We are a toy brand selling online to parents of children aged about five and up. They want an interactive plush puppy that feels like a companion: soft all over, big-headed, with floppy ears and a bow. It sits, lifts its front paws in turn, wags its tail, rises on its hind legs to beg, and barks. It paws and wags both seated and while begging, and stays up without running its battery down. It answers to stroking on the head and belly, a press on the back, and voices.

Children will hold a moving paw, force a leg when the toy is off, and lift it by the tail. None of that may break it. It travels in its own carton, and a puppy that arrives limp comes back at our cost. It is used indoors, on hard floors and short carpet, and wiped clean.

It is a middle-priced toy, so cost matters but motion and touch sell it. The maker is an established toy firm with plastics, sewing and assembly lines, and suppliers of castings, pressed and turned metal, rubber, springs, packaging, motors and electronics.

| Target or limit | Value |
|---|---|
| Yearly volume | 500,000 |
| Size seated, with ears and bow | at most 290 wide, 250 long, 280 mm high |
| Mass with cells | at most 800 g |
| Supply | AAA cells, 4.5 V nominal |
| Paw lift at the toe, seated | at least 25 mm, once a second |
| Rise to beg | at least 25° within 1.5 s |
| Tail tip sweep | at least 25 mm |
| Pat on the head, sitting still | 20 N |
| Pull on anything a child can grip | 90 N |
| Drop in its carton | 1 m |
| Safety | EN 71-1, ASTM F963, EN IEC 62115; cells reached only with a tool |

## Design

The hardest thing asked is the begging, so I start there. The toy may weigh 800 g; I budget 720 g, of which about 105 g is hind legs that stay on the floor. The other 615 g has its centre roughly 55 mm ahead of a hip placed at the rear of the body, so the hip needs 0.615 × 9.81 × 0.055 = 0.33 N m. The paws need far less. A leg of about 42 g with its centre 38 mm from the shoulder asks for 0.016 N m at most.

**Getting up, and staying up**

The hind legs lie flat along the floor as long feet, and the torso pitches up about a hip 74 mm behind the head's middle and 42 mm above the floor. I estimate the centre of mass at 25 mm behind the head's middle. The soles are flat from about 12 mm, which leaves 13 mm of support ahead of it when the front paws leave the floor. Shorter feet would look daintier, but with a sole starting behind 25 mm the heels would lift instead of the front paws.

One motor for everything would be cheapest. Paws and begging would then be tied to one shaft, and the puppy could not paw while it stays up. I use two size 130 motors. The tail takes its motion from the paws' shaft, so it wags only when that shaft turns, which saves a third motor and its driver.

I size each motor at 1.1 mN m and 8,250 rpm behind the supply diodes, and count nine tenths for each gear stage. Gearing the hip directly would take six stages of 3:1: 0.0011 × 729 × 0.53 = 0.43 N m. It would need stops at both ends and would stay up only while something held it. A crank in a slotted arm on the hip needs five stages, 297:1, which give 0.0011 × 297 × 0.59 = 0.19 N m, rated at 0.18. With a throw of 4.5 mm and centres 17.4 mm apart, the arm swings 2 × asin(4.5/17.4) = 30°. In mid-rise the crank sees 0.33 × 4.5/21.9 = 0.07 N m, so there is more than twice what is needed. Both end poses are dead centres and hold without current. Only the seated one has a home switch; the other is timed and may need its own. The rise takes 210° of a turn at 27.8 rpm, or 1.26 s.

**Paws that lift and also stand**

The paws' train has four stages, 99:1, so the camshaft turns at 83 rpm with 0.07 N m. Two cams, half a turn apart, swing the legs through 30°. The toe lies 51 mm ahead of the shoulder and 41 mm below it, so it rises 51 sin 30° + 41 (1 − cos 30°) = 31 mm.

A spring could bring each leg back. But a pat of 20 N plus the weight can put about 13.5 N on each paw, up to 25 mm ahead of the shoulder: 0.34 N m that the spring would have to resist. At the steepest part of the rise a leg turns 0.63 times as fast as the cam, so the cam can give 0.07/0.63 = 0.11 N m at the shoulder and could not lift against such a spring. Each cam therefore has two tracks, one to lift the leg and one to return it, with a forked lever riding on both. For 195° of each turn the tracks are concentric with the shaft and lock the leg upright.

A crank on the camshaft's end moves a rod to and fro by 4.5 mm each way. Its peg swings a 13 mm fork on an upright shaft, asin(4.5/13) = 20° to each side. The tail leans back 60°, so its tip lies 45 mm off the axis and sweeps 31 mm.

**When a child is stronger than the gears**

Each last wheel drives its shaft through a sprung face clutch with 40° ramps under 20 N. I expect it to slip between 0.16 and 0.28 N m, depending on friction. The clutch cannot help when a cam dwells or the beg crank stands at dead centre, because no torque reaches it then. So every leg also sits on four dry teeth with 45° flanks under a 45 N spring. I expect these to give way at 0.4 to 0.55 N m; the leg is then clicked back by hand. Begging puts half of 0.33 N m on each hind joint, well below that.

The tail gets a soft TPE blade that folds when the carton is knocked. Its acetal shaft runs in the torso's upper rib and again where it passes the torso wall, close under the pull.

**What half a million a year asks of the pieces**

Hard plastic pieces are injection moulded. Skull, torso, legs and gearbox are ABS, with drafted walls of 1.8 mm in the shells and 1.6 mm in the gearbox; the shells split lengthwise and close with 2.6 mm tapping screws. Cams, cranks and bushes are acetal; levers and rod are nylon. All seven compound gears are one acetal piece of 12 and 36 teeth, module 0.5. The first and last meshes pair acetal with nylon, but the middle ones run acetal on acetal and rely on grease. The camshaft and crankshaft are the same 3 mm drawn hexagon. At 0.28 N m it sees 280/(0.188 × 27) = 55 MPa, little for steel. The hip shaft is a 5 mm hexagon.

The covers are 3 mm plush, cut and sewn, over shells that give the shape. The ears are bags of shaggy plush. Eyes, muzzle and nose are moulded, and hard posts behind eyes and muzzle are screwed from inside the skull.

Motors, pins, switches, a 27 mm speaker and a microphone are bought; the springs are wound to order. At their rated load the two motors draw 0.9 A together, heavy for one string of AAA cells, so I fit two strings of three, each behind its own diode. They lie across the belly behind a door with two hooks and a captive screw. Copper foils, under the fur of the head and inside the shell at the belly, sense stroking, and a button sits in the back.

**Leads and assembly**

The neck is fixed and hollow, so the head's leads run through it and no lead crosses a moving joint. The board sits on the gearbox's right side, with nine keyed sockets.

The gearbox loads from one side, except for the beg crank, closes with four screws and can be run before it is buried. It goes into the left torso half with tail shaft, battery box, neck and button. The leads are plugged into the board, and then the right half goes on. The body skin follows, then legs, head, ears, bow and tail. The owner can change cells and click legs back; anything else means opening seams and glued fur.

**Check against the brief**

- Size: met, about 260 mm over the ears, 219 mm long and 246 mm to the bow's tips.
- Mass: not shown yet. 720 g is a budget; the pieces must be summed against the 800 g.
- Supply: met, six AAA cells at 4.5 V nominal.
- Paws: met, about 30 mm after the cams' play, and 1.4 strokes a second.
- Begging: met by calculation, 30° in 1.26 s. Hard floors should be safe if the sum of the pieces also confirms the centre of mass. Short carpet leaves little to spare and is to be tested, with longer flat soles in reserve, and on a deep rug the heels may lift instead.
- Tail: met, 31 mm less about 2 mm of play.
- Pat of 20 N: to be tested. Soles that reached 33 mm ahead of the shoulder would load a joint with 13.5 × 0.033 = 0.45 N m, and a leg might click out at 0.4. The paws therefore bear on the floor no further than 25 mm ahead of the shoulder and rise in front of that, so a joint sees 13.5 × 0.025 = 0.34 N m. But with soles 81 mm apart, a pat 10 mm off centre puts 20 × 50.5/81 + 3.5 = 16 N on one paw, or 0.40 N m, so shorter soles or stiffer click springs must come first. The test is to include short carpet, whose pile can reach the toe.
- Pull of 90 N: to be tested, above all on the tail's pin, the ears and the bow. The pin bears on 9.4 mm² of soft TPE, so 90 N gives 9.6 MPa; a stiffer or thicker hub has to be worked out beforehand. Lifting the toy by its tail takes only 7 N.
- Carton drop of 1 m: to be tested. A leg can click out at 0.4/0.016 = 25 times its weight, and a fall stopped within 40 mm exceeds that. Where the hind legs alone hold the body, 2 × 0.4/0.33 = 2.4 times its weight clicks them out, so the carton has an insert of moulded pulp, in two halves that close round the puppy. It carries head, belly and rump with the soles clear of the bottom, and leaves each leg 5 mm of room; a joint clicks out only after about 12°, which is 14 mm at the toe. The model shows the puppy without its carton and insert.
- Safety: the door needs a screwdriver; the standards are to be tested.
- Soft all over: missed. Under 3 mm of plush the shells are hard, and the battery door is bare. Both need padding, unless the brand accepts less; it has yet to be asked.
- Bark, touch and voices: speaker, microphone, foils and button are drawn, the board's components are not; loudness and hearing through the fur and touch through 4.8 mm at the belly need trials.
- Wiping: the fur stays on, so damp at grille and switches needs a trial too.
- Volume: every process suits 500,000 a year. Cost: not costed; quotes are needed before tooling.

One weakness stays. The driver limits the paw motor to about 0.16 N m at the camshaft, so a clutch that needs more than that to slip will let the motor stall at limited current instead. A held paw would then heat a motor wrapped in plush, so the controller cuts its current when the paws' home switch gives no new pulse for 1.5 s, the time of about two turns of the camshaft. The rest before it tries again is to be set by a heating test.

design.py (build123d, millimetres) builds the pieces and their assembly, and ends with product, the parts list, where each made piece names the folder of its shop programs. Its other words: bodies: what moves as one, the first standing still; joins: how the copies of a body hold; joints: a tree, each at 0 in the pose drawn; loops: pins that close a linkage; couples: gears, screws, belts and cables; followers: pushed along until they touch; cables: drawn only; order: each copy with the way it comes from, and how far; show: about six seconds of the product at work; along: threaded on before the wire is fixed; pushed: stays until it is moved on; yearly: how many are made in a year; spec: the ratings, loads, sizes and flows of such a product; turn: leaves its place by turning; drives: what moves each axis. Part 1 of 3:

FILE: design.py
"""Interactive plush puppy: two motors work its front paws, its tail and its rise to beg."""

import math
import random
from functools import cache
from itertools import pairwise

from build123d import *


def polar(centre, radius, angle):
    return (centre[0] + radius * math.cos(math.radians(angle)), centre[1] + radius * math.sin(math.radians(angle)))


STANDING = (Align.CENTER, Align.CENTER, Align.MIN)
HANGING = (Align.CENTER, Align.CENTER, Align.MAX)

# ---------------------------------------------------------------- frames
# Torso, legs and gearbox are drawn from the side: X runs to the tail, Y up, Z to the puppy's left.
SIDE = Location(Plane.YZ)
# The head is drawn from the front, about its neck: X to the puppy's left, Y to the crown, Z out of the face.
NECK_AT = (12, 82.5)
NECK_LEAN = 16
HEAD = Pos(0, *NECK_AT) * Rot(90 + NECK_LEAN, 0, 0)
NECK_IN_TORSO = SIDE.inverse() * HEAD

# ---------------------------------------------------------------- outer forms
# Rows from tip to tip: place along the form, its edges in the parting plane, its depth on each side, its fullness.
HEAD_FORM = (
    (0, 0, 0, 0, 0, 2.2),
    (1, -29, 29, -23, 40, 2.3),
    (4, -42, 42, -32, 56, 2.4),
    (10, -54, 54, -41, 64, 2.4),
    (20, -63, 63, -49, 67, 2.3),
    (34, -67, 67, -56, 65, 2.2),
    (50, -67, 67, -59, 59, 2.1),
    (66, -65, 65, -60, 55, 2.2),
    (84, -61, 61, -58, 49, 2.2),
    (100, -54, 54, -52, 40, 2.2),
    (114, -43, 43, -41, 28, 2.1),
    (124, -26, 26, -26, 15, 2),
    (129, 0, 0, 0, 0, 2),
)
TORSO_FORM = (  # back and rump
    (-34, 55, 55, 0, 0, 2.4),
    (-31, 44, 65, -13, 13, 2.6),
    (-24, 38, 70, -21, 21, 3),
    (-15, 34, 74, -25, 25, 3.5),
    (-4, 29, 77, -29, 29, 3.6),
    (10, 17, 81, -35, 35, 3.7),
    (24, 8, 85, -39, 39, 3.8),
    (45, 7, 89, -41, 41, 3.8),
    (65, 7, 91, -41, 41, 3.8),
    (85, 8, 88, -40, 40, 3.8),
    (100, 13, 80, -37, 37, 3.7),
    (111, 24, 70, -31, 31, 3.4),
    (118, 34, 60, -19, 19, 2.8),
    (121, 47, 47, 0, 0, 2.4),
)
LEG_FORM = (  # the left front leg, from sole to shoulder; it bears on the floor no further than 25 ahead of the shoulder
    (0.8, -19, -19, 0, 0, 2.2),
    (1.6, -32, -6, -15, 11, 2.2),
    (7, -48, 2, -27, 20, 2.2),
    (17, -58, 4, -32, 24, 2.3),
    (28, -54, 3.5, -30, 22, 2.3),
    (37, -43, 3.5, -24, 19, 2.3),
    (44, -31, 4, -16, 18, 2.3),
    (56, -27, 7, -13, 20, 2.2),
    (65, -22, 5, -11, 16, 2.1),
    (73, -8, -8, 0, 0, 2),
)
HAUNCH_FORM = (  # a hind leg, from toe to heel; its flat sole starts well ahead of the centre of mass
    (2.5, 11, 11, 0, 0, 2),
    (5, 3.5, 18, -7, 7, 2.2),
    (12, 0, 23.5, -12, 12, 2.5),
    (21, 0, 26, -14, 14, 2.5),
    (33, 0, 26, -13, 13, 2.7),
    (47, 0, 44, -13, 13, 2.7),
    (61, 0, 57, -13, 13, 2.7),
    (76, 0, 61, -13, 13, 2.7),
    (91, 0, 56, -13, 13, 2.7),
    (102, 9, 47, -11, 11, 2.6),
    (108, 28, 28, 0, 0, 2.4),
)
TAIL_FORM = (  # from root to tip
    (-20, -1, -1, 0, 0, 2),
    (-14, -9, 7, -8, 8, 2),
    (-1, -12.5, 10, -10, 10, 2),
    (15, -12, 11, -11, 11, 2),
    (30, -12, 10, -11, 11, 2),
    (44, -12, 6, -9, 9, 2),
    (54, -4, -4, 0, 0, 2),
)
TAIL_LEAN = 60  # back from its upright shaft: the tip wags 15 to each side
EAR_FORM = (  # the left ear under its locks, from tip to root
    (0, -4, -4, 0, 0, 2),
    (4, -22, 13, -8, 9, 2.1),
    (14, -32, 24, -11, 14, 2.2),
    (30, -36, 32, -11, 17, 2.2),
    (50, -34, 35, -11, 18, 2.2),
    (70, -28, 30, -11, 17, 2.2),
    (92, -24, 23, -11, 16, 2.2),
    (109, -25, 18, -10, 14, 2.1),
    (121, -25, 5, -8, 10, 2),
    (127, -13, -13, 0, 0, 2),
)
LEG_X = 42
HAUNCH_X = 54.2

# ---------------------------------------------------------------- plush, ears, bow
PLUSH = 3  # short white plush with its pile, drawn smooth
CLOTH = 0.3  # foil cloth
NECK_HOLE = 34
SHAFT_HOLE = 14
POST_HOLE = 7
BELLY_Z = 18.6  # hem of the body skin round the battery box
TAIL_HEM = -3.6
TAIL_SLANT = 34  # of the hem, which follows the rump
SOLE = (26, 25, 1)
SOLE_AT = (40.5, -19)
EAR_PLACES = {-1: ((-103, -17, 80), 18, 24), 1: ((94, -22, 85), 16, 30)}  # as each ear hangs: tip, lean, turn
EAR_CLOTH = 0.25  # the ground of the shaggy plush; its fibres are drawn as locks
EAR_LOCKS = (8, 18, 4)  # across, along, through
EAR_CAP = (0.24, 0.28)  # the share of the form, and of half the rows of locks, in each rounded end
EAR_SWELL = 1.8  # of the clumps
LOCK_FOOT = (0.6, 34)  # share of its cell, slope of the ground round it
LOCK_KNEE = (1.3, 0.88)  # height and size, by the foot's
LOCK_LENGTH = (7.5, 10.5)  # past the knee
LOCK_TRIES = ((54, 1), (44, 1), (33, 0.9), (54, 0.7), (16, 0.8), (27, 0.5), (0, 0.5))  # lean, share of the length
LOCK_TIP = 0.8
LOCK_GAP = 1.2
LOCK_LEAST = 2.8  # shorter pile lies flat
WHORLS = ((-8, 26), (14, 58), (-14, 70), (2, 104))  # crowns from which the locks spread
EAR_FREE = Vector(0.65, 0, 0.76)  # the side of an ear that looks away from the head
EAR_GIVE = (8, 15, 0.15)  # from how far off the fur at the chin, the rise over which that falls by 1, the share of depth kept
EAR_HEM = (11, 1.2)  # long, wide
BOW_AT = (1, -13, 213)
BOW_LEAN = (8, 5)  # backward, sideways
BOW_FOLDS = (  # a loop's rays from the knot: angle, length, half thickness, depth of the pleat
    (-17, 56, 1.5, 0), (-14, 56.5, 5, 0), (-9, 57, 8, 0), (-3, 57.3, 9, 0.18),
    (2, 57.2, 9, 0.65), (6.5, 56.8, 9.3, 0.25), (12, 56, 10, 0), (17.5, 54, 9.5, 0.25),
    (22, 52, 9, 0.65), (26.5, 50.5, 8.7, 0.25), (32, 48.5, 7.5, 0), (38, 47.3, 4.6, 0), (41, 47, 1.5, 0),
)
BOW_RAY = ((0, 0.22, 0.1), (0.2, 0.52, 0.75), (0.45, 0.9, 1), (0.7, 1, 0.7), (0.9, 0.64, 0.15))  # share of length, thickness, pleat
BOW_INSET = 1.1 * CLOTH
BOW_GATHER = (-5, 3)  # where the rays meet, where the cloth ends
BOW_STEPS = [0, 2, 4.5, 7, 9, 10.4, 11.8, 13.8, 16.3, 18.8, 20.8]
BAND = (12, 10, 13)  # wide, deep, high
BAND_CORNER = 4
BAND_RISE = 0.5
BROW = (11, 3, 1.5)
BROW_AT = (46, 79)
BROW_SLANT = 16

# ---------------------------------------------------------------- face and collar
SUNK = 1.3  # the face's pieces press so far into the pile
EYE_AT = (34, 49)
EYE_OUTLINE = ((-15.5, -7), (-16, 2), (-9.5, 11), (1, 14), (11, 11), (16, 2), (14, -7), (6, -13), (-4, -14.5), (-11.5, -12.5))
LASH_OUTLINE = ((-17.3, 0), (-11, 11.5), (1, 15), (12, 12), (19, 8), (19.5, 0), (16.5, 1), (10, 7.5), (1, 11), (-8.5, 8))
LASH_HEIGHT = 1.5
EYE_DOME = ((12.5, 35.8, 10.6), 52.5)  # centre, radius
LENS = 1.2
EYE_HOLLOW = 0.7  # the share of the eye that is cored from behind
IRIS = (29.5, 25)
IRIS_AT = (-0.5, -0.5)
PUPIL = 21
PUPIL_AT = (-2.5, 3)
EYELID = ((-20, -3), (-8, -2), (4, 7.5), (20, 2), (20, 20), (-20, 20))  # where the lens ends under the lashes
MUZZLE = (38, 22, 11)
MUZZLE_Y = 36
MUZZLE_BASE = 63
NOSE = (16, 8.5, 3.4)
NOSE_OUTLINE = ((0, -1.25), (0.3, -1.02), (0.75, -0.75), (1, 0), (0.66, 0.85), (0, 1))  # one half, by its half sizes: it has a point below
NOSE_PEG = 3
CLEFT = (5.5, 7.7)  # of the lip: half its width, its tip below the muzzle's middle
TONGUE = (14, 8, 2.8)
TONGUE_BASE = 66.4
TONGUE_ROOT = (25, 13.6, 1.4)  # wide, high, under the tongue: wider than its notch, and pinched between muzzle and fur
POST = 5.5  # behind eyes and muzzle
POST_LENGTH = 10
FACE_POSTS = ((-EYE_AT[0], EYE_AT[1]), EYE_AT, (0, MUZZLE_Y))
COLLAR = (56, 80)  # its middle line, across and along
COLLAR_AT = (-1.6, 11)
COLLAR_LEAN = 3
COLLAR_CORE = 3.2
LINK = (12, 5, 32)  # long, thick, slant
LINKS = 26
PEG = 2.5
PENDANT_OUTLINE = ((0, -20), (2.5, -18.5), (10.5, -13), (16, -5), (10, 0), (0, 0.3))  # one half, from its tip
PENDANT_TABLE = ((0.9, -17.6), (5.8, -14.4), (11.6, -8.4), (10.4, -6), (3.4, -3.2))  # a corner inside each of those sides
PENDANT = (1.6, 4)  # its girdle, its crown
PENDANT_OUT = 4.2
PENDANT_RISE = 0.5
PENDANT_LEAN = 2
PENDANT_WEB = (12, 3.2)  # wide, thick: it joins the gem's back to the chain

# ---------------------------------------------------------------- shells
WALL = 1.8
DRAFT = 0.6
SHELL_DRAFT = 1.5
LEAD_IN = 0.3
WIDE_LEAD_IN = 0.5  # where a piece goes on blind
DEEP = 70  # further from a parting plane than any shell reaches
SCREW = (2.6, 8)  # tapping screw for plastics
PILOT = 2.1
SCREW_HOLE = 2.8
BOSS = 5.4
WELL = (5.4, 8.4)  # inside, outside
WELL_FLOOR = 3
SPIGOT = 1.2
SPIGOT_SEAT = BOSS + 0.4
WELL_HOLE = 3
BOSS_CORE = (2.6, 8.8)  # across, from the parting
SKULL_SCREWS = ((-53, 30), (53, 30), (-41, 99), (41, 99))
TORSO_SCREWS = ((-22, 55), (8, 28), (44, 82), (92.5, 73.5), (111, 52.5))
TORSO_SCALLOPS = (180, 232, 90, 48, 0)  # the way each screw's well opens
LEG_SCREWS = ((-30, 17), (-13, 44))
HAUNCH_SCREWS = ((30, 13), (88, 19))
FACE_FLOOR = 2
NECK_OUTSIDE = ((15.3, -8.6), (17, -7.6), (15, -5.6), (15, -4.4), (16.6, -2.8), (17, 1.9), (15, 3.9), (15, 4.5), (17, 6.5), (15.3, 7.6))
NECK_BORE = ((13.6, 7), (13.4, -8))
NECK_KEY = (3, 33.6)
NECK_KEYS = ((-5, 0), (4, 90))  # height and turn: for the torso, for the skull
MICROPHONE = (6, 2.7)
MICROPHONE_AT = (22, 18, 54.5)
FOIL = 0.15
HEAD_FOIL = (50, 22)
BELLY_FOIL = (20, 14)
FOIL_HOLE = 2.5
HEAD_FOIL_HOLE = (0, 104)
BELLY_FOIL_AT = (-7, 8)  # inside the left half: along the torso, from its middle
HEAD_SOCKET = (7, 4.4, 9.5)  # wire-to-wire connector of 1.25 pitch, three ways
HEAD_PLUG = (5.5, 3.2, 6, 4)  # wide, thick, long, in its socket
HEAD_SOCKET_AT = (-20, 22, 52)
HEAD_SOCKET_SEAT = 3
SPEAKER = (27, 2.5, 13, 2.7)  # frame and its depth, magnet and its depth
SPEAKER_AT = (44, 52, 33)
BUTTON_AT = (83, 79)  # underside of its switch
TACT = (6, 3.5, 3.5, 1.5)  # 6 x 6 tactile switch: square, high, plunger across and high
CAP = (9, 2.4, 0.5)  # across, high, over the switch
CAP_FLOOR = 1.6  # the torso holds the switch only so high
BUTTON_TRAVEL = 0.3

# ---------------------------------------------------------------- axes and gear trains
SHOULDER = (-7, 58)
CAM_AT = (8.7, 52.5)
HIP = (74, 42)
TAIL_Y = 102
TAIL_ROOT = 78
THROW = 4.5  # both cranks
BEG_REACH = 17.4
BEG_BEARING = 60
BEG_AT = polar(HIP, BEG_REACH, BEG_BEARING)
BEG_SWING = math.degrees(math.asin(THROW / BEG_REACH))  # half of the rise
MODULE = 0.5
PINION, WHEEL, CLUTCH_WHEEL = 12, 36, 44
SHIFT = 0.3
BACKLASH = 0.1
DEDENDUM = 1.35
CLOSER = 0.08  # the last stage's load parts its gears by their play, 0.19; its contact ratio is then 1.3
STAGE = MODULE * (PINION + WHEEL) / 2
LAST_STAGE = MODULE * (PINION + CLUTCH_WHEEL) / 2 - CLOSER
PAW_BEARINGS = (9.4, -40, 40, 95)  # from each wheel to the pinion that drives it: 99 to 1
BEG_BEARINGS = (140, 165, 345, 230, 220)  # 297 to 1; the second and fourth gear share a pin
GEAR_STEP = 3.5
GEAR = (4.2, 2.5, 0.2)  # pinion, wheel, rubbing hub
GEAR_LENGTH = sum(GEAR)
FIRST_GEAR_Z = 8.5
GEAR_PIN = 2
GEAR_RUN = 0.1  # of a moulded bore on steel
JOURNAL_RUN = 0.15
PIN_BOSS = 4.4
MOTOR = (20, 15, 25)  # size 130
MOTOR_BOSSES = ((6, 1.6), (10, 2))  # front, rear
MOTOR_SHAFT = (2, 9.5)  # its end is knurled for the pinion, and drawn plain
MOTOR_TAGS = 7.8
MOTOR_PINION = (12.2, 3.5)  # from, long
PINION_CAP = (4, 0.9)  # across, over the shaft's end, on which it stops
MOTOR_LUGS = ((-115, -60, 55, 100), (-113, 0, 60, 113))  # round the front of each can, from its flat away from the mesh
MOTOR_LUG = (1.6, 1.5, 3)  # wide, thick beside the can, down the can
HEX = (3, 38)  # cam and crank shaft
SHAFT_CHAMFER = 0.5  # on the corners
HIP_HEX = (5, 120)
HIP_SCREW = (3, 6)  # ISO 7045, with a locking patch
HIP_TAP_DRILL = (2.5, 9)
HIP_WASHER = (3.2, 9, 0.8)  # ISO 7093
HIP_WELL = (9.3, 12.9)  # inside, outside
PRESS = 0.08  # each pressed piece stops on its neighbour or on its shaft's end
LIGHT_PRESS = 0.03  # on a shaft or pin of 2
PLAY = 0.1
RUN = 0.2  # between mouldings that turn or slide
END_FLOAT = 0.15  # at each end of a gear
CLUTCH_FACE = 3.6
WHEEL_HUB = (8.4, 6.9)
CLUTCH_BORES = (6.26, 6.45)  # of wheel and dog, on the drafted hub
CLUTCH_KEYS = (7.4, 1.6)  # over both, wide
DOG = (13, 3.3)
DOG_TEETH = (3.2, 1, 40, 4, DOG[0] / 2)  # foot, height, flank, from and to what radius: the clutch slips at 0.16 to 0.28 N m
CLUTCH_SPRING = dict(wire=0.9, outer=9.6, active_coils=2.5, free_length=12.6, fitted_length=7.5)  # 20 N
SPRING_FOOT = DOG[1] + CLUTCH_SPRING["fitted_length"]
HUB_FLANGE = (10.4, 1.2)
HUB_ENDS = (-SPRING_FOOT - HUB_FLANGE[1], 8.8)  # from the wheel's face
CLIP = (5, 11, 0.7)  # DIN 6799: groove, outside, thick
JOURNAL = 6
BEG_JOURNAL = 7
BUSH_FLANGE = (8, 1.4)
SHAFT_FLOOR = 0.8  # of the blind seat at a shaft's far end
TIMING_KEY = (1.2, 1, 210)  # wide, high, turn: cams and tail crank go on in one of the hexagon's six places only
CAM_SEAT, CAM_STEP, CAM_TOP = 10.4, 13, 15.8  # the return track lies inside, the lifting track outside
CAM_RISE, CAM_FALL = 75, 90  # degrees of a turn, each half a cosine wave
CAM_GAPS = (0.2, 0.1)  # of the lifting track, of the return track
GATE_POCKET = (3, 0.6)  # sinks the left cam's gate below the lid
CAM_POCKET = (4.4, 6.2, 210)  # cores out the lobe: across, from the axis, turn
CRANK = (7, 3)  # radius, thick
CRANK_PIN = (4, 3.6)
LOBE = (3, 0.8)  # radius, lift
PAW_RANGE = 30
LEFT_PAW_UP = 12
LEVER_ARM = 13.5
KNOB = 4
KNOB_NEAR = 18.5  # the least angle between a knob and the camshaft, at the shoulder
LIFT_KNOB, RETURN_KNOB = -KNOB_NEAR, KNOB_NEAR + PAW_RANGE
LIFT_ARM = ((0, 0), (5.2, -1.6), (7.2, -2.6), (9.6, -3.1), (12.6, -2.9), (12.3, -6.2), (6, -7.4), (-1, -5.2))  # X points at the camshaft
RETURN_ARM = ((0, 0), (4.9, 1.9), (5, 5.4), (6, 7), (9, 8.5), (7.9, 11.8), (6.6, 11.4), (-3, 4.4))
ARM_GAP = 0.4  # from the other arm's track
RETURN_ARM_FROM = 9.7
LEVER_HUB = 11.1
LEVER_STUB = 8.2  # toward the other lever
LEVER_PIN = (5, 24)
# Each leg sits on a dry click joint, which gives way at 0.4 to 0.55 N m when it is forced, and is clicked back by hand.
LIMB_JOURNAL = 9.6
LIMB_BORE = LIMB_JOURNAL + 0.3
LIMB_TEETH = (2.8, 1, 45, 3.15, 4.7)
LIMB_SOCKET = 13.6
LIMB_FLOOR = 2.4
LIMB_HOLE = 6  # in that floor
LIMB_SPRING = dict(wire=1.1, outer=8.2, active_coils=3.5, free_length=12.9, fitted_length=9)  # 45 N
SHOULDER_SOCKET = (31, LEG_X - LIMB_FLOOR)  # mouth and floor, from the puppy's middle
LEVER_END = LEG_X + LIMB_SPRING["fitted_length"]
HIP_SOCKET = (42, HIP_HEX[1] / 2 - LIMB_SPRING["fitted_length"] - LIMB_FLOOR)
CAM_BEARING = math.degrees(math.atan2(CAM_AT[1] - SHOULDER[1], CAM_AT[0] - SHOULDER[0]))
CAM_ANGLE = -CAM_RISE * math.acos(2 * LEFT_PAW_UP / PAW_RANGE - 1) / math.pi  # from the left paw's highest
CAM_HOME = (CAM_FALL - 180 - CAM_RISE) / 2  # the middle of the 34 degrees in which both paws are within 1 of the floor
PAW_HOME = 270  # where its switch lies; the tail is then in its middle
TAIL_CRANK_ANGLE = PAW_HOME - 180 + CAM_ANGLE - CAM_HOME
BEG_CRANK_ANGLE = BEG_BEARING - BEG_SWING - 90  # dead centre, seated

# ---------------------------------------------------------------- gearbox
CASE_OUTLINE = ((-14.5, 47), (2, 36.8), (89, 36.8), (89, 46), (95.3, 52.5), (95.3, 63), (77, 76.2), (64, 79.6), (56.5, 79.6), (50, 75.3), (30, 75.3), (-14.5, 62))
CASE_IN = 16
CASE_WALL = 1.6
CASE_OUT = CASE_IN + CASE_WALL
MOTOR_FACE = MOTOR[2] - CASE_IN
CRANK_Z = CASE_OUT + 0.15
SHAFT_TOP = CRANK_Z + CRANK[1] - 0.2
CASE_SCREWS = ((22, 70.5), (21, 40.5), (44, 41.2), (87, 38.8))
CASE_PEGS = ((-7, 47.2), (64.3, 38.8), (63, 76))
CASE_PEG = (3, 3)
LID_PILOT = 1.5
HOME_SWITCH = (5, 6, 3)  # detector switch
HOME_FRONT = 9.3  # its face from the crank's axis
HOME_PLUNGER = (1.6, 4)
LINK_Z = 21.2  # tail rod and beg arm lie outside the cranks
LINK_THICK = 2.6
ROD_GUIDES = ((31, CAM_AT[1]), (74, CAM_AT[1]))
ROD_SLACK = (0.4, 2)  # of each guide slot past the stroke; the far one leaves room for the nylon rod to swell
ROD_BOSS = (7.4, 5.2)
ROD_WIDE = 9.4
ROD_PEG = (TAIL_Y, 44.5)
ROD_SHIFT = THROW * math.cos(math.radians(TAIL_CRANK_ANGLE))
TAIL_ARM = 13
TAIL_SWING = math.degrees(math.asin(THROW / TAIL_ARM))
TAIL_ANGLE = math.degrees(math.asin(ROD_SHIFT / TAIL_ARM))
TAIL_RIBS = ((37, 39), (60, 62))
TAIL_JOURNAL = 5.5
TAIL_WAIST = 7.5  # between the bearings
TAIL_NECK = (5.8, 6.5)  # at its top, its bearings
TAIL_LIP = 0.9  # of the upper rib, in front of its bearing
TAIL_CORES = ((3, 68), (1.4, 73))  # from below and from above: across at the tip, its height
TAIL_KEY = (82, 89, 4.3, 3.3)  # from, to, across, over the flats
TAIL_PIN = (2, 8)  # the sleeve shuts it in
TAIL_PIN_Z = 86
TAIL_HUB = 8
TAIL_SEAT = 84
HIP_JOURNAL = 9
HIP_COLLAR = (10.8, CASE_OUT + 0.25)  # across, from
HIP_GRIP = 7  # of its hexagon, to each side of the waist
BOARD = (44, 37, 1.2)
BOARD_AT = (36, 55.5, -21.5)
BOARD_CORNER = 3
BOARD_SCREWS = CASE_SCREWS[:3]
BOARD_REST = (54, 68)
SOCKETS = {  # keyed sockets, JST PH and ZH, each with a plug of its own colour: middle, turn, pitch, leads
    "power": ((7.2, -14.6), 0, 2, 3),
    "paw motor": ((-17.6, 0), 90, 2, 2),
    "beg motor": ((-17.6, -8), 90, 2, 2),
    "speaker": ((-18.2, 7.5), 90, 1.5, 2),
    "button": ((-14.6, 14.8), 0, 1.5, 2),
    "beg home": ((-8.8, 14.8), 0, 1.5, 2),
    "head": ((3, 14.8), 0, 1.5, 3),
    "paw home": ((18.8, 3.8), 90, 1.5, 2),
    "belly": ((18.8, 9.6), 90, 1.5, 2),
}

# ---------------------------------------------------------------- battery box
CELL = (10.3, 44.3)  # IEC LR03 (AAA), 10.5 x 44.5 at most
CELL_PITCH = 11.2
CELL_ROWS = [29.5 + CELL_PITCH * k for k in range(6)]
CELL_WAYS = (-1, 1, -1, -1, 1, -1)  # side of each plus pole: two strings of three, each behind a diode of its own
CELL_Z = 26.3
PLATE = (21, 1.8)  # underside, thick
BAY = (50, 6 * CELL_PITCH, 31.6)  # long, wide, up to
BAY_Y = sum(CELL_ROWS) / 6
BAY_WALL = 1.5
ROOF = BAY[2] + BAY_WALL
PLATE_RIBS = (34, 58, 82)
HATCH = (16.2, 100.6, 27.4, 11)  # from, to, half width, corner
DOOR = (53, 2.4)
DOOR_LIPS = (1.5, 3)  # thick, high: they stiffen its long edges, inside the bay
DOOR_TAB = 16
DOOR_HOOKS = (14, 8, 3, 2)  # from the middle, wide, reach, thick
DOOR_SCREW_LENGTH = 8
DOOR_SCREW_WAIST = (1.8, 3.6)  # across, long: its thread is wound through the door's pilot hole once, and then keeps it there
DOOR_HOOK_Y = BAY_Y - BAY[1] / 2 - BAY_WALL - 4.1
DOOR_SCREW = (0, 96.5)
POCKET = 2.4  # depth of the nut's seat and of the switch's
POWER_SWITCH = (12.7, 6.7, 6.4)  # slide switch SS12D10
POWER_KNOB = (3.9, 4)  # square, high
POWER_PINS = (4.7, 3.5)  # pitch, long
POWER_AT = (0, 18.7)
POWER_TRAVEL = 2.2
CONTACT = 0.3
CONTACT_WIDE = 5
CONTACT_ROOT = (16.5, 21.55)  # its tab, from and to; a cell presses each finger back by 0.7
CONTACT_BENDS = ((100, 0.9, 5.7), (-45, 0.9, 1.8))  # angle, radius, the straight after it
STAKE = (1.8, 3.4, 0.45)  # stud, head, head's height
STAKE_X = 18.7
POLE_GUARD = (21.15, 2.9, 1.2)  # ribs that only a plus pole's button reaches past: face, beside the row, thick
BRIDGES = ((1, 0), (1, 2), (1, 4), (-1, 1), (-1, 3))  # side, first cell
TERMINALS = ((-1, 0), (-1, 5))


# ================================================================ forms
@cache
def course(rows):
    """Steps between the rows, and slopes that never overshoot them and round off both tips."""
    steps = [math.hypot(b[0] - a[0], max(abs(v - u) for u, v in zip(a[1:5], b[1:5]))) for a, b in pairwise(rows)]
    rates = [[(v - u) / step for u, v in zip(a, b)] for (a, b), step in zip(pairwise(rows), steps)]
    between = [[2 * p * q / (p + q) if p * q > 0 else 0 for p, q in zip(a, b)] for a, b in pairwise(rates)]
    first, last = ([0, *(1.15 * v for v in rate[1:])] for rate in (rates[0], rates[-1]))
    return steps, [first, *between, last]


@cache
def row_at(rows, share):
    """The row at that share of the way from tip to tip."""
    steps, slopes = course(rows)
    run, k = share * sum(steps), 0
    while k < len(steps) - 1 and run > steps[k]:
        run, k = run - steps[k], k + 1
    t, step = run / steps[k], steps[k]
    return [
        (1 + 2 * t) * (1 - t) ** 2 * a + t * (1 - t) ** 2 * step * p + t * t * (3 - 2 * t) * b + t * t * (t - 1) * step * q
        for a, b, p, q in zip(rows[k], rows[k + 1], slopes[k], slopes[k + 1])
    ]


def on_form(rows, share, turn, side):
    """A point of a form; turn runs from 0 to 180 over one side of the parting plane, from which it leans in."""
    along, low, high, below, above, power = row_at(rows, share)
    across, up = polar((0, 0), 1, turn)
    full = (abs(across) ** power + abs(up) ** power) ** (-1 / power)
    depth = full * up * (above if side > 0 else below)
    lean = math.tan(math.radians(SHELL_DRAFT)) * depth * side
    along, width = along + lean * (1 - 2 * share) ** 3, (low + high) / 2 + full * across * ((high - low) / 2 - lean)
    return Vector(along, width, depth) if rows in (TORSO_FORM, HAUNCH_FORM) else Vector(width, along, depth)


@cache
def outward(rows, share, turn, side):
    here = on_form(rows, share, turn, side)
    way = (on_form(rows, share + 0.001, turn, side) - here).cross(on_form(rows, share, turn + 0.1, side) - here)
    return way.normalized() * (-side if rows in (TORSO_FORM, HAUNCH_FORM) else side)


def rib_line(rows, share, side, inset, past, tip):
    """Half a section, moved in by inset; past carries it over the parting plane."""
    turns = range(0, 181, 10)
    axis = Vector(1, 0, 0) if rows in (TORSO_FORM, HAUNCH_FORM) else Vector(0, 1, 0)
    points = [on_form(rows, share, t, side) - outward(rows, share, t, side if t % 180 else 1) * inset for t in turns]
    if tip:
        points = [p - axis * axis.dot(p - points[0]) for p in points]
    rims = [abs(points[0].Z), abs(points[-1].Z)]
    points = [p + Vector(0, 0, side * (rims[t > 90] - past) * (1 - math.sin(math.radians(t)))) for p, t in zip(points, turns)]
    points[0], points[-1] = (Vector(p.X, p.Y, -side * past) for p in (points[0], points[-1]))
    return Edge.make_spline(points, parameters=list(turns))


@cache
def body(rows, inset=0, side=0, past=0):
    """A form as one smooth solid, or its half on one side, inset from the fur's outside."""
    length, count = sum(course(rows)[0]), 34
    start, sections = 2.5 / length, []
    for k in range(count):
        even = k / (count - 1)
        share = start + (1 - 2 * start) * (0.3 * even + 0.7 * math.sin(math.pi / 2 * even) ** 2)  # closer toward the tips
        lines = [rib_line(rows, share, s, inset, past, k in (0, count - 1)) for s in ((side,) if side else (1, -1))]
        sections.append(Wire(lines + [Edge.make_line(lines[0] @ 1, lines[0] @ 0)] if side else lines))
    return Solid.make_loft(sections)


def half_shell(rows, inset, wall, side):
    """An even wall on one side of the parting plane, with a flat rim."""
    faces, rims = [], []
    for depth in (inset, inset + wall):
        *curved, flat = sorted(body(rows, depth, side).faces(), key=lambda f: -abs(f.center().Z))
        faces, rims = faces + curved, rims + [flat.outer_wire()]
    return Solid(Shell(faces + [Face(rims[0], rims[1:])]))


def mid_wall(rows, side):
    """All that lies within the middle of a shell's wall: bosses and ribs end there."""
    return body(rows, PLUSH + WALL / 2, side, 0.5)


def face_at(x, y):
    """Where the fur of the face lies at that place, and the way it looks."""
    point, normal = max(body(HEAD_FORM, 0, 1).find_intersection_points(Axis((x, y, 0), (0, 0, 1))), key=lambda hit: hit[0].Z)
    return point, normal


def post(at, across, root, end):
    """A drafted round post, or a core pin, of that size at its free end."""
    length = abs(end - root)
    return Solid.make_cone(across / 2 + length * math.tan(math.radians(DRAFT)), across / 2, length, Plane((*at, root), z_dir=(0, 0, end - root)))


def pilot(at, mouth, floor):
    """The drafted hole that a tapping screw bites into."""
    return post(at, PILOT + PLAY - 2 * abs(floor - mouth) * math.tan(math.radians(DRAFT)), mouth, floor)


def scallop(at, bearing, across, root, end):
    """A drafted post that runs out through the wall beside it."""
    more = 2 * abs(end - root) * math.tan(math.radians(DRAFT))
    ends = [Pos(*polar(at, 6, bearing), z) * Rot(0, 0, bearing) * slot_wire(12, across + m) for m, z in ((more, root), (0, end))]
    return Solid.make_loft(ends, ruled=True)


def slot_wire(long, across):
    with BuildSketch() as slot:
        SlotCenterToCenter(long, across)
    return slot.sketch.wire()


def rod(at, across, start, end):
    return Solid.make_cylinder(across / 2, abs(end - start), Plane((*at, min(start, end))))


def mouth(at, across, z, into, lead=LEAD_IN):
    """The lead-in of a round hole that starts at z and runs that way."""
    return Solid.make_cone(across / 2 + lead, across / 2 - lead, 2 * lead, Plane((*at, z), z_dir=(0, 0, into)))


def nosed(at, across, root, end, draft=0, lead=LEAD_IN):
    """A journal or peg with a lead-in at its free end."""
    length, radius = abs(end - root), across / 2
    corners = [(0, 0), (radius + (length - lead) * math.tan(math.radians(draft)), 0), (radius, length - lead), (radius - lead, length), (0, length)]
    section = Face(Wire.make_polygon([(r, 0, z) for r, z in corners]))
    return Plane((*at, root), z_dir=(0, 0, end - root)) * Solid.revolve(section, 360, Axis.Z)


def ramps(sizes, more=0):
    """Four teeth on an end face, which ride out of their notches when the load is too high."""
    foot, high, flank, inner, outer = sizes
    with BuildPart() as teeth:
        for plane in (Plane.XZ, Plane.YZ):
            with BuildSketch(plane):
                Trapezoid(foot + 2 * more, high + more, flank, align=(Align.CENTER, Align.MIN))
            extrude(amount=2 * outer, both=True)
        Cylinder(outer + 4 * more, 10, mode=Mode.INTERSECT)
        Cylinder(inner - 8 * more, 10, mode=Mode.SUBTRACT)
    return teeth.part


def rib(x0, x1, y0, y1, root, end):
    """A drafted rib of that outline at its free end."""
    more = abs(end - root) * math.tan(math.radians(DRAFT))
    ends = [[(x0 - m, y0 - m, z), (x1 + m, y0 - m, z), (x1 + m, y1 + m, z), (x0 - m, y1 + m, z)] for m, z in ((more, root), (0, end))]
    return Solid.make_loft([Wire.make_polygon(corners) for corners in ends], ruled=True)


# ================================================================ plush
def whole_skin(rows):
    return body(rows) - body(rows, PLUSH)


def head_panel(side):
    with BuildPart() as panel:
        add(half_shell(HEAD_FORM, 0, PLUSH, side))
        Cylinder(NECK_HOLE / 2, 20, rotation=(90, 0, 0), mode=Mode.SUBTRACT)
        if side > 0:
            with Locations(*FACE_POSTS):
                Cylinder(POST_HOLE / 2, 200, mode=Mode.SUBTRACT)
    return panel.part


def make_face_skin():
    return head_panel(1)


def make_nape_skin():
    return head_panel(-1)


def make_body_skin():
    with BuildPart() as skin:
        add(whole_skin(TORSO_FORM))
        split(bisect_by=Plane((0, BELLY_Z, 0), z_dir=(0, 1, 0)))
        with Locations(SHOULDER, HIP):
            Cylinder(SHAFT_HOLE / 2, 100, mode=Mode.SUBTRACT)
        with Locations(NECK_IN_TORSO):
            Cylinder(NECK_HOLE / 2, 24, rotation=(90, 0, 0), mode=Mode.SUBTRACT)
        with Locations((TAIL_Y, TAIL_ROOT)):
            Cylinder(POST_HOLE / 2, 24, rotation=(90, 0, 0), mode=Mode.SUBTRACT)
    return skin.part


def limb_panel(rows, pivot, side, hand):
    """The outer (side 1) or inner panel of a leg's cover, which are sewn together along their rims; hand is 1 on the left."""
    with BuildPart() as panel:  # the seam lies under the pile
        add(half_shell(rows, 0, PLUSH, side))
        if side < 0:
            add(rod(pivot, SHAFT_HOLE, 0, -DEEP), mode=Mode.SUBTRACT)
        if hand < 0:
            mirror(about=Plane.XY, mode=Mode.REPLACE)
    return panel.part


def make_left_leg_skin():
    return limb_panel(LEG_FORM, SHOULDER, 1, 1)


def make_left_leg_inner_skin():
    return limb_panel(LEG_FORM, SHOULDER, -1, 1)


def make_right_leg_skin():
    return limb_panel(LEG_FORM, SHOULDER, 1, -1)


def make_right_leg_inner_skin():
    return limb_panel(LEG_FORM, SHOULDER, -1, -1)


def make_left_haunch_skin():
    return limb_panel(HAUNCH_FORM, HIP, 1, 1)


def make_left_haunch_inner_skin():
    return limb_panel(HAUNCH_FORM, HIP, -1, 1)


def make_right_haunch_skin():
    return limb_panel(HAUNCH_FORM, HIP, 1, -1)


def make_right_haunch_inner_skin():
    return limb_panel(HAUNCH_FORM, HIP, -1, -1)


def make_tail_sleeve():
    with BuildPart() as sleeve:
        add(whole_skin(TAIL_FORM), rotation=(0, 0, TAIL_SLANT - TAIL_LEAN))
        split(bisect_by=Plane((0, TAIL_HEM, 0), z_dir=(0, 1, 0)))
    return sleeve.part


def make_sole():
    with BuildPart() as sole:
        with BuildSketch():
            Ellipse(SOLE[0] / 2, SOLE[1] / 2)
        extrude(amount=SOLE[2])
    return sole.part


def ear_place(hand):
    tip, lean, turn = EAR_PLACES[hand]
    return Pos(tip) * Rot(0, -hand * lean, 0) * Rot(0, 0, hand * turn) * Rot(90, 0, 0)


def on_cheek(point, hand):
    """An ear gives way where it lies on the head."""
    place, (lowest, rise, kept) = HEAD.inverse() * ear_place(hand), EAR_GIVE
    x, y, z = (place * Pos(hand * point.X, point.Y, point.Z)).position
    reach = lowest - y / rise
    _, _, wide, below, above, power = min((row_at(HEAD_FORM, k / 400) for k in range(1, 400)), key=lambda row: abs(row[0] - y))
    share = (abs(x / (wide + reach)) ** power + abs(z / ((above if z > 0 else -below) + reach)) ** power) ** (1 / power)
    out = max(1, (1 - kept * (1 - share)) / share)
    x, y, z = (place.inverse() * Pos(x * out, y, z * out)).position
    return Vector(hand * x, y, z)


def clump(point):
    return math.sin(point.Y / 6 + point.X / 9) * math.cos(point.X / 7 - point.Y / 13)


def on_ear(u, v, w):
    """A point of a box, -1 to 1 each way, wrapped round the ear's form."""
    cap, span = EAR_CAP
    past = max(0, abs(v) - 1 + span) / span
    share = cap * math.atan2(math.hypot(u, w) + 0.01, past) * 2 / math.pi if past else cap + (0.5 - cap) * (1 - abs(v) / (1 - span))
    place = (EAR_FORM, share if v < 0 else 1 - share, math.degrees(math.atan2(abs(w), u)), 1 if w > 0 else -1)
    point, normal = on_form(*place), outward(*place)
    return point + normal * EAR_SWELL * (1 + clump(point)) * (0.65 + 0.35 * normal.dot(EAR_FREE))


def ear_cells(hand, chance):
    """The ground of an ear as a wavy net: its points, and its four-sided cells from tip to root."""
    nodes, cells, points = {}, [], []
    for axis, first, second in ((0, 1, 2), (1, 2, 0), (2, 0, 1)):
        for side, a, b in ((side, a, b) for side in (0, 1) for a in range(EAR_LOCKS[first]) for b in range(EAR_LOCKS[second])):
            corners = [{axis: side * EAR_LOCKS[axis], first: a + i, second: b + j} for i, j in ((0, 0), (1, 0), (1, 1), (0, 1))]
            cells.append([nodes.setdefault((c[0], c[1], c[2]), len(nodes)) for c in corners[:: 2 * side - 1]])
    for u, v, w in nodes:
        waves = math.sin(1.1 * v + u), math.sin(1.2 * (u + w) + v / 2), math.cos(1.1 * v)
        shifted = [k + (0.2 * wave + chance.uniform(-0.1, 0.1)) * (0 < k < n) for k, n, wave in zip((u, v, w), EAR_LOCKS, waves)]
        points.append(on_cheek(on_ear(*[2 * k / n - 1 for k, n in zip(shifted, EAR_LOCKS)]), hand))
    return points, sorted(cells, key=lambda cell: sum(points[k].Y for k in cell))


def middle_of(ring):
    return sum(ring, Vector()) / len(ring)


def shortest_side(ring):
    return min((a - b).length for a, b in pairwise(ring + ring[:1]))


def facing(ring):
    return (ring[0] - ring[2]).cross(ring[1] - ring[3]).normalized()


def narrowed(ring, way, length, kept, level):
    """The next ring of a lock, that far along way and that share of this one's size, in the plane square to level."""
    apex, spot = middle_of(ring) + way * length / (1 - kept), middle_of(ring) + way * length
    return [apex + (p - apex) * (spot - apex).dot(level) / (p - apex).dot(level) for p in ring]


def lock_rings(corners, way, length, tip=LOCK_TIP):
    """Foot, knee and tip of a lock that rises from its cell and bends over that way."""
    (share, slope), (rise, kept), normal = LOCK_FOOT, LOCK_KNEE, facing(corners)
    base = middle_of(corners) + normal * shortest_side(corners) * (1 - share) / 2 * math.tan(math.radians(slope))
    diagonals = [a - b for a, b in zip(corners[:2], corners[2:])]
    reach = share * min(d.length for d in diagonals) / 2
    foot = [base + d.normalized() * side * reach for side in (1, -1) for d in diagonals]
    knee = narrowed(foot, normal, rise * reach, kept, normal + way)
    return foot, knee, narrowed(knee, way, length, min(tip / shortest_side(foot) / kept, 0.8), way)


def free_lock(corners, length, hand, taken):
    """The longest, most bent lock that clears the head and the locks before it; the pile lies down the ear and round its whorls."""
    middle, normal = middle_of(corners), facing(corners)
    spread = [Vector(middle.X - x, middle.Y - y) for x, y in WHORLS]
    nap = sum((way / 7 * math.exp(-((way.length / 17) ** 2)) for way in spread), Vector(0.2, -0.8, 0.3 * math.sin(middle.Y / 7)))
    lie, spot = (nap - normal * nap.dot(normal)) / max(nap.length, 0.9), tuple(middle)
    near = [ball for ball in taken if math.dist(ball[0], spot) < 20]
    for lean, share in (entry for entry in LOCK_TRIES if length * entry[1] > LOCK_LEAST):
        rings = lock_rings(corners, (normal + lie * math.tan(math.radians(lean))).normalized(), length * share)
        ends = [(middle_of(ring), (ring[0] - ring[2]).length * 0.4) for ring in rings]
        balls = [(tuple(a + (b - a) * k / 4), r + (s - r) * k / 4) for (a, r), (b, s) in pairwise(ends) for k in (1, 2, 3, 4)]
        clear = all(math.dist(a, b) > r + s + LOCK_GAP for a, r in balls for b, s in near)
        if clear and shortest_side(rings[0]) > 1.5 * LOCK_TIP and (on_cheek(ends[2][0], hand) - ends[2][0]).length < 0.5:
            taken += balls
            return rings
    return ()


def ear_locks(hand):
    """The back of an ear's plush, with a lock on each cell: its points, its facets, and the open hem at its root."""
    chance, facets, taken = random.Random(2), [], []
    points, cells = ear_cells(hand, chance)
    for cell in cells:
        corners = [points[k] for k in cell]
        middle, normal, size = middle_of(corners), facing(corners), shortest_side(corners)
        length = chance.uniform(*LOCK_LENGTH) * (1 + 0.2 * clump(middle)) * min(1.25 + 1.3 * normal.dot(EAR_FREE), size / 5, 1)
        rings = lock_rings(corners, Vector(0, 1, 0), *EAR_HEM) if cell is cells[-1] else free_lock(corners, length, hand, taken)
        if not rings:  # pressed flat by the head
            facets += [(a, b, len(points)) for a, b in pairwise(cell + cell[:1])]
            points.append(middle + normal * size / 6)
            continue
        foot, knee, tip = (range(len(points) + k, len(points) + k + 4) for k in (0, 4, 8))
        points += [point for ring in rings for point in ring]
        for k in range(4):
            a, b, c, d = cell[k - 1], cell[k], foot[k], foot[k - 1]
            facets += [(a, b, c), (a, c, d)] if (points[a] - points[c]).length < (points[b] - points[d]).length else [(a, b, d), (b, c, d)]
            facets += [(d, c, knee[k], knee[k - 1]), (knee[k - 1], knee[k], tip[k], tip[k - 1])]
        facets.append(tuple(tip))
    return [Vector(hand * p.X, p.Y, p.Z) for p in points], [facet[::hand] for facet in facets[:-1]], facets[-1][::hand]


def cloth_front(points, facets):
    """Each point moved out by the cloth's thickness, along the mean of the facets that meet there."""
    outs = [Vector() for _ in points]
    for facet in facets:
        for before, here, after in zip(facet[-1:] + facet, facet, facet[1:] + facet[:1]):
            back, ahead = points[before] - points[here], points[after] - points[here]
            outs[here] += ahead.cross(back).normalized() * ahead.get_angle(back)
    return [point + out.normalized() * EAR_CLOTH for point, out in zip(points, outs)]


def faceted(points, facets):
    return [Face(Wire.make_polygon([points[k] for k in facet])) for facet in facets]


def shaggy_ear(hand):
    """A bag of shaggy plush, open at its root."""
    back, facets, hem = ear_locks(hand)
    front = [Vector(p.X, back[k].Y, p.Z) if k in hem else p for k, p in enumerate(cloth_front(back, facets))]
    rim = Face(Wire.make_polygon([front[k] for k in hem]), [Wire.make_polygon([back[k] for k in hem])])
    triangles = [(facet[0], a, b) for facet in facets for a, b in pairwise(facet[1:])]
    with BuildPart() as ear:
        add(Solid(Shell(faceted(front, triangles) + faceted(back, [facet[::-1] for facet in facets]) + [rim])), clean=False)
    return ear.part


def make_pink_ear():
    return shaggy_ear(-1)


def make_grey_ear():
    return shaggy_ear(1)


def bow_pillow(inset):
    """The faces of a bow's loop, lofted through its rays, and its hem at the knot."""
    meet, end = BOW_GATHER
    sections = []
    for k, (angle, length, thick, pleat) in enumerate(BOW_FOLDS):
        angle += inset * ((k == 0) - (k == len(BOW_FOLDS) - 1))
        start = (end - meet) / math.cos(math.radians(angle))
        half = [
            (*polar((meet, 0), start + (length - inset - start) * share, angle), (1.2 + (thick - 1.2) * full * (1 - pleat * deep)) - inset)
            for share, full, deep in BOW_RAY
        ]
        fold = (*polar((meet, 0), length - inset, angle), 0)
        loop = Edge.make_spline([*half, fold, *[(x, y, -z) for x, y, z in reversed(half)]], parameters=BOW_STEPS)
        sections.append(Wire([loop, Edge.make_line(loop @ 1, loop @ 0)]))
    hem, *faces = Solid.make_loft(sections).faces().sort_by(Axis.X)
    return faces, hem.outer_wire()


def make_bow_loop():
    (front, outer_hem), (back, inner_hem) = bow_pillow(0), bow_pillow(BOW_INSET)
    with BuildPart() as loop:
        add(Solid(Shell(front + back + [Face(outer_hem, [inner_hem])])))
    return loop.part


def make_bow_band():
    with BuildPart() as band:
        with BuildSketch(Plane.YZ):
            RectangleRounded(BAND[2], BAND[1], BAND_CORNER)
            RectangleRounded(BAND[2] - 2 * CLOTH, BAND[1] - 2 * CLOTH, BAND_CORNER - CLOTH, mode=Mode.SUBTRACT)
        extrude(amount=BAND[0] / 2, both=True)
    return band.part


def make_eyebrow():
    with BuildPart() as brow:
        with BuildSketch():
            SlotArc(Edge.make_three_point_arc((-BROW[0] / 2, 0), (0, 1), (BROW[0] / 2, 0)), BROW[1])
        extrude(amount=BROW[2])
    return brow.part


# ================================================================ face
def eye_ball(more=0):
    centre, radius = EYE_DOME
    return Plane(centre, x_dir=(0, 0, -1), z_dir=(0, 1, 0)) * Solid.make_sphere(radius + more)


def drafted_column(points):
    """A smooth outline, drawn clockwise round the eye, carried through the face with 1.5 degrees of draft."""
    ring = [Vector(p) for p in points]
    outs = [Vector(0, 0, 1).cross(after - before).normalized() for before, after in zip(ring[-1:] + ring, ring[1:] + ring[:1])]
    ends = [[p + out * (50 - z) * math.tan(math.radians(SHELL_DRAFT)) + Vector(*EYE_AT, z) for p, out in zip(ring, outs)] for z in (22, 68)]
    return Solid.make_loft([Wire([Edge.make_spline(end, periodic=True, parameters=list(range(len(ring) + 1)))]) for end in ends], ruled=True)


def face_column(outline, at=(0, 0)):
    """An outline carried through the whole depth of the face."""
    return Solid.extrude(Pos(*at, 15) * outline.face(), (0, 0, 70))


def iris_outline(more=0):
    with BuildSketch() as iris:
        with Locations(IRIS_AT):
            Ellipse(IRIS[0] / 2 + more, IRIS[1] / 2 + more)
        with Locations(PUPIL_AT):
            Circle(PUPIL / 2 - more, mode=Mode.SUBTRACT)
        Polygon(*[(x, y + more) for x, y in EYELID], align=None, mode=Mode.SUBTRACT)
    return iris.sketch


def post_foot(at):
    return face_at(*at)[0].Z - POST_LENGTH


def face_post(at, top):
    """A post behind a piece of the face, with the pilot for its screw."""
    return post(at, POST, top, post_foot(at)) - pilot(at, post_foot(at), post_foot(at) + POST_LENGTH - 1.5)


def eye_backing(hand):
    """Rim, pupil and lash line, with a pocket for the lens and a post."""
    head = body(HEAD_FORM, SUNK, 1)
    with BuildPart() as eye:
        add(drafted_column(EYE_OUTLINE) & eye_ball())
        add(drafted_column(LASH_OUTLINE) & body(HEAD_FORM, -LASH_HEIGHT, 1))
        add(head, mode=Mode.SUBTRACT)
        add(face_column(iris_outline(0.05), EYE_AT) - eye_ball(-LENS - 0.04), mode=Mode.SUBTRACT)
        add(drafted_column([(x * EYE_HOLLOW, y * EYE_HOLLOW) for x, y in EYE_OUTLINE]) & eye_ball(-2 * LENS - 0.2), mode=Mode.SUBTRACT)
        add(face_post(EYE_AT, DEEP) & eye_ball(-2 * LENS))
        if hand < 0:
            mirror(about=Plane.YZ, mode=Mode.REPLACE)
    return eye.part


def eye_lens(hand):
    with BuildPart() as lens:
        add(face_column(iris_outline(), EYE_AT) & eye_ball())
        add(eye_ball(-LENS), mode=Mode.SUBTRACT)
        if hand < 0:
            mirror(about=Plane.YZ, mode=Mode.REPLACE)
    return lens.part


def make_left_eye():
    return eye_backing(1)


def make_right_eye():
    return eye_backing(-1)


def make_left_lens():
    return eye_lens(1)


def make_right_lens():
    return eye_lens(-1)


def dome(size, base, skirt, inset=0, full=2.4, half=()):
    """A dome that stands on a skirt with draft; it is oval, or has that half outline."""
    wide, high, deep = size[0] / 2 - inset, size[1] / 2 - inset, size[2] - inset
    levels = [(1.03, -skirt), (1.02, -skirt / 2)] * bool(skirt)
    levels += [(math.cos(math.radians(a)) ** (2 / full), deep * math.sin(math.radians(a))) for a in (0, 14, 28, 42, 55, 66, 75, 82, 87)]

    def section(share, plane):
        if not half:
            return Wire.make_ellipse(wide * share, high * share, plane)
        sides = [[Vector(hand * x * wide, y * high) * share for x, y in half] for hand in (1, -1)]
        return plane * Wire([Edge.make_spline(side, [side[1] - side[0], Vector(-side[1].X, 0)]) for side in sides])

    return Solid.make_loft([section(share, Plane((*base[:2], base[2] + z))) for share, z in levels])

def make_muzzle():
    base = (0, MUZZLE_Y, MUZZLE_BASE)
    with BuildPart() as muzzle:
        add(dome(MUZZLE, base, 6))
        add(dome(MUZZLE, base, 7, WALL), mode=Mode.SUBTRACT)
        add(body(HEAD_FORM, SUNK, 1), mode=Mode.SUBTRACT)
        with Locations((0, MUZZLE_Y - MUZZLE[1] / 2, TONGUE_BASE)):  # notch for the tongue
            Box(TONGUE[0] + 0.2, MUZZLE[1] / 2, 2 * TONGUE[2], mode=Mode.SUBTRACT)
        with BuildSketch(Plane((0, MUZZLE_Y, TONGUE_BASE))):
            Polygon((-CLEFT[0], -MUZZLE[1] / 2 + 0.8), (CLEFT[0], -MUZZLE[1] / 2 + 0.8), (0, -CLEFT[1]), align=None)
        extrude(amount=MUZZLE[2], mode=Mode.SUBTRACT)
        add(face_post((0, MUZZLE_Y), MUZZLE_BASE + MUZZLE[2] - 0.8))
        with Locations((0, MUZZLE_Y, MUZZLE_BASE + MUZZLE[2])):
            Cylinder(PEG / 2, 2 * NOSE_PEG, mode=Mode.SUBTRACT)
    return muzzle.part


def make_nose():
    top = MUZZLE_BASE + MUZZLE[2]
    with BuildPart() as nose:
        add(dome(NOSE, (0, MUZZLE_Y, top - 0.4), 1.6, full=2.6, half=NOSE_OUTLINE))
        add(dome(MUZZLE, (0, MUZZLE_Y, MUZZLE_BASE + 0.03), 6), mode=Mode.SUBTRACT)
        with Locations((0, MUZZLE_Y, top + 1)):
            Cylinder(PEG / 2 - 0.03, NOSE_PEG + 0.6, align=HANGING)
        chamfer(nose.edges().filter_by(GeomType.CIRCLE).sort_by(Axis.Z)[0], LEAD_IN)
    return nose.part


def make_tongue():
    tip = MUZZLE_Y - MUZZLE[1] / 2 - TONGUE[1]
    with BuildPart() as tongue:
        with BuildSketch(Plane.XY.offset(TONGUE_BASE)):
            with Locations((0, (tip + MUZZLE_Y + 5) / 2)):
                RectangleRounded(TONGUE[0], MUZZLE_Y + 5 - tip, TONGUE[0] / 2 - 0.8)
        extrude(amount=TONGUE[2])
        fillet(tongue.edges().group_by(Axis.Z)[-1], 1.6)
        with BuildSketch(Plane.XY.offset(TONGUE_BASE - TONGUE_ROOT[2])):
            with Locations((0, MUZZLE_Y)):
                Ellipse(TONGUE_ROOT[0] / 2, TONGUE_ROOT[1] / 2)
        extrude(amount=TONGUE_ROOT[2] + TONGUE[2])
        with Locations((0, tip + 2.5, TONGUE_BASE + TONGUE[2] + 0.7)):  # its furrow
            Cylinder(1.2, TONGUE[1], rotation=(-90, 0, 0), align=STANDING, mode=Mode.SUBTRACT)
        with Locations((0, MUZZLE_Y)):
            Cylinder(POST / 2 + 0.2, 200, mode=Mode.SUBTRACT)
    return tongue.part


PENDANT_PLACE = Pos(0, -COLLAR[1] / 2 - PENDANT_OUT) * Rot(90 - PENDANT_LEAN, 0, 0) * Pos(0, PENDANT_RISE)


def make_collar():
    """A closed, soft chain of slanted links, moulded in one with its pendant."""
    with BuildPart() as link:
        with BuildSketch():
            with BuildLine():
                Polyline((-LINK[0] / 2, 0.8), (-LINK[0] / 2, 0), (LINK[0] / 2, 0), (LINK[0] / 2, 0.8))
                ThreePointArc((LINK[0] / 2, 0.8), (0, LINK[1] / 2), (-LINK[0] / 2, 0.8))
            make_face()
        revolve(axis=Axis.X)
    path = SlotOverall(COLLAR[1], COLLAR[0], rotation=90).wire()
    with BuildPart() as collar:
        with BuildSketch():
            SlotOverall(COLLAR[1] + COLLAR_CORE, COLLAR[0] + COLLAR_CORE, rotation=90)
            SlotOverall(COLLAR[1] - COLLAR_CORE, COLLAR[0] - COLLAR_CORE, rotation=90, mode=Mode.SUBTRACT)
        extrude(amount=COLLAR_CORE / 2, both=True)
        for k in range(LINKS):
            along = path % (k / LINKS)
            with Locations(Pos(path @ (k / LINKS)) * Rot(0, 0, math.degrees(math.atan2(along.Y, along.X)) + LINK[2]) * Rot(90, 0, 0)):
                add(link.part)
        add(rib(-PENDANT_WEB[0] / 2, PENDANT_WEB[0] / 2, -COLLAR[1] / 2 - PENDANT_OUT - 1, -COLLAR[1] / 2, 0, -PENDANT_WEB[1]))
        add(PENDANT_PLACE * pendant())
    return collar.part


def pendant():
    """A cut gem: a girdle, and a crown of three-cornered facets round its table."""
    girdle, crown = PENDANT
    outline = [*PENDANT_OUTLINE, *[(-x, y) for x, y in PENDANT_OUTLINE[-2:0:-1]]]
    table = [*PENDANT_TABLE, *[(-x, y) for x, y in PENDANT_TABLE[::-1]]]
    points = [Vector(*p, z) for ring, z in ((outline, 0), (outline, girdle), (table, crown)) for p in ring]
    back, rim, top = (range(k * len(outline), (k + 1) * len(outline)) for k in range(3))
    facets = [back[::-1], top]
    for k in range(len(outline)):
        facets += [(back[k - 1], back[k], rim[k], rim[k - 1]), (rim[k - 1], rim[k], top[k - 1]), (top[k - 1], rim[k], top[k])]
    return Solid(Shell(faceted(points, facets)))


# ================================================================ shells
def screw_bosses(screws, side, wells):
    """The wells that take the screws' heads, or the bosses that they bite into."""
    return [post(at, WELL[1] if wells else BOSS, side * DEEP, 0) for at in screws]


def screw_holes(screws, side, wells, cored=True):
    if wells:
        steps = [(post, WELL[0], DEEP, WELL_FLOOR), (rod, WELL_HOLE, 0, WELL_FLOOR + 1), (rod, SPIGOT_SEAT, -1, SPIGOT)]
    else:
        steps = [(post, BOSS_CORE[0], DEEP, BOSS_CORE[1])] * cored
    pilots = [pilot(at, -side * SPIGOT, side * (BOSS_CORE[1] - 1.5)) for at in screws if not wells]
    return pilots + [shape(at, across, side * start, side * end) for at in screws for shape, across, start, end in steps]


def moulded_shell(rows, side, screws, wells, fittings=(), cored=True):
    """Half a shell under the plush, with its screw bosses and whatever else stands in it."""
    with BuildPart() as inside:
        add(screw_bosses(screws, side, wells) + list(fittings))
        add(mid_wall(rows, side), mode=Mode.INTERSECT)
    with BuildPart() as shell:
        add(half_shell(rows, PLUSH, WALL, side))
        add(inside.part)
        for at in screws:
            if not wells:
                add(rod(at, BOSS, 0, -side * SPIGOT))
            add(screw_holes([at], side, wells, cored), mode=Mode.SUBTRACT)
    return shell.part


def neck_seat(key):
    """What a shell leaves free for the neck collar and for that key on it."""
    height, turn = NECK_KEYS[key]
    with BuildPart() as seat:
        with BuildSketch():
            Polygon((0, -12), (NECK_OUTSIDE[1][0], -12), *[(r + 0.03, y) for r, y in NECK_OUTSIDE[1:-1]], (NECK_OUTSIDE[-2][0], 12), (0, 12), align=None)
        revolve(axis=Axis.Y)
        with Locations(Pos(0, height) * Rot(0, turn, 0)):
            Box(NECK_KEY[0] + PLAY, 7, NECK_KEY[1] + PLAY)
    return seat.part.rotate(Axis.Y, 180 * key)


def make_neck_collar():
    with BuildPart() as neck:
        for height, turn in NECK_KEYS:
            with Locations(Pos(0, height) * Rot(0, turn, 0)):
                Box(NECK_KEY[0], 4, NECK_KEY[1])
        Cylinder(NECK_BORE[0][0] + 0.6, 30, rotation=(90, 0, 0), mode=Mode.SUBTRACT)
        with BuildSketch():
            Polygon(*NECK_OUTSIDE, *NECK_BORE, align=None)
        revolve(axis=Axis.Y)
    return neck.part


def make_face_shell():
    *mic, ledge = MICROPHONE_AT
    sockets = [post(at, POST + 3.6, DEEP, post_foot(at) - FACE_FLOOR) for at in FACE_POSTS]
    sockets.append(post(mic, MICROPHONE[0] + 2.6, DEEP, ledge - MICROPHONE[1]))
    x, y, seat = HEAD_SOCKET_AT
    wide, thick = HEAD_SOCKET[0] / 2 + 0.03, HEAD_SOCKET[1] / 2 + 0.03
    hollows = [rib(x - wide, x + wide, y - thick, y + thick, seat - HEAD_SOCKET_SEAT - 1, seat), rib(x - 2, x + 2, y - 1.4, y + 5, seat - 5, DEEP + 1)]
    sockets.append(rib(x - wide - 1.3, x + wide + 1.3, y - thick - 1.3, y + thick + 1.3, DEEP, seat - HEAD_SOCKET_SEAT) - hollows)  # open above for its leads
    with BuildPart() as shell:
        add(moulded_shell(HEAD_FORM, 1, SKULL_SCREWS, False, sockets))
        add(neck_seat(1), mode=Mode.SUBTRACT)
        add([post(at, POST + PLAY, DEEP, post_foot(at)) for at in FACE_POSTS], mode=Mode.SUBTRACT)
        add([rod(at, SCREW_HOLE, 0, DEEP) for at in FACE_POSTS], mode=Mode.SUBTRACT)
        add([rod(mic, MICROPHONE[0] + 0.05, 0, ledge), post(mic, 3.6, DEEP, ledge - 1)], mode=Mode.SUBTRACT)
        add(rod(HEAD_FOIL_HOLE, FOIL_HOLE, 0, DEEP), mode=Mode.SUBTRACT)
    return shell.part


def make_skull_back():
    with BuildPart() as shell:
        add(moulded_shell(HEAD_FORM, -1, SKULL_SCREWS, True))
        add(neck_seat(1), mode=Mode.SUBTRACT)
    return shell.part


def belly_cut(side):
    """All that lies under the torso's opening, whose edge rises 2 degrees from the parting."""
    corners = [(-2, BELLY_Z - 0.1), (DEEP, BELLY_Z + DEEP * math.tan(math.radians(2))), (DEEP, -30), (-2, -30)]
    return Solid.extrude(Face(Wire.make_polygon([(-DEEP, y, side * z) for z, y in corners])), (3 * DEEP, 0, 0))


def hatch():
    """The opening round the battery door."""
    front, rear, half, corner = HATCH
    with BuildPart() as opening:
        with BuildSketch(Plane((0, PLATE[0] + 1, 0), x_dir=(1, 0, 0), z_dir=(0, -1, 0))) as outline:
            Polygon((front, 0), (front + 0.5, -half), (rear - 0.5, -half), (rear, 0), (rear - 0.5, half), (front + 0.5, half), align=None)
            fillet(outline.vertices().filter_by(lambda v: front + 0.1 < v.X < rear - 0.1), corner)
        extrude(amount=30)
    return opening.part
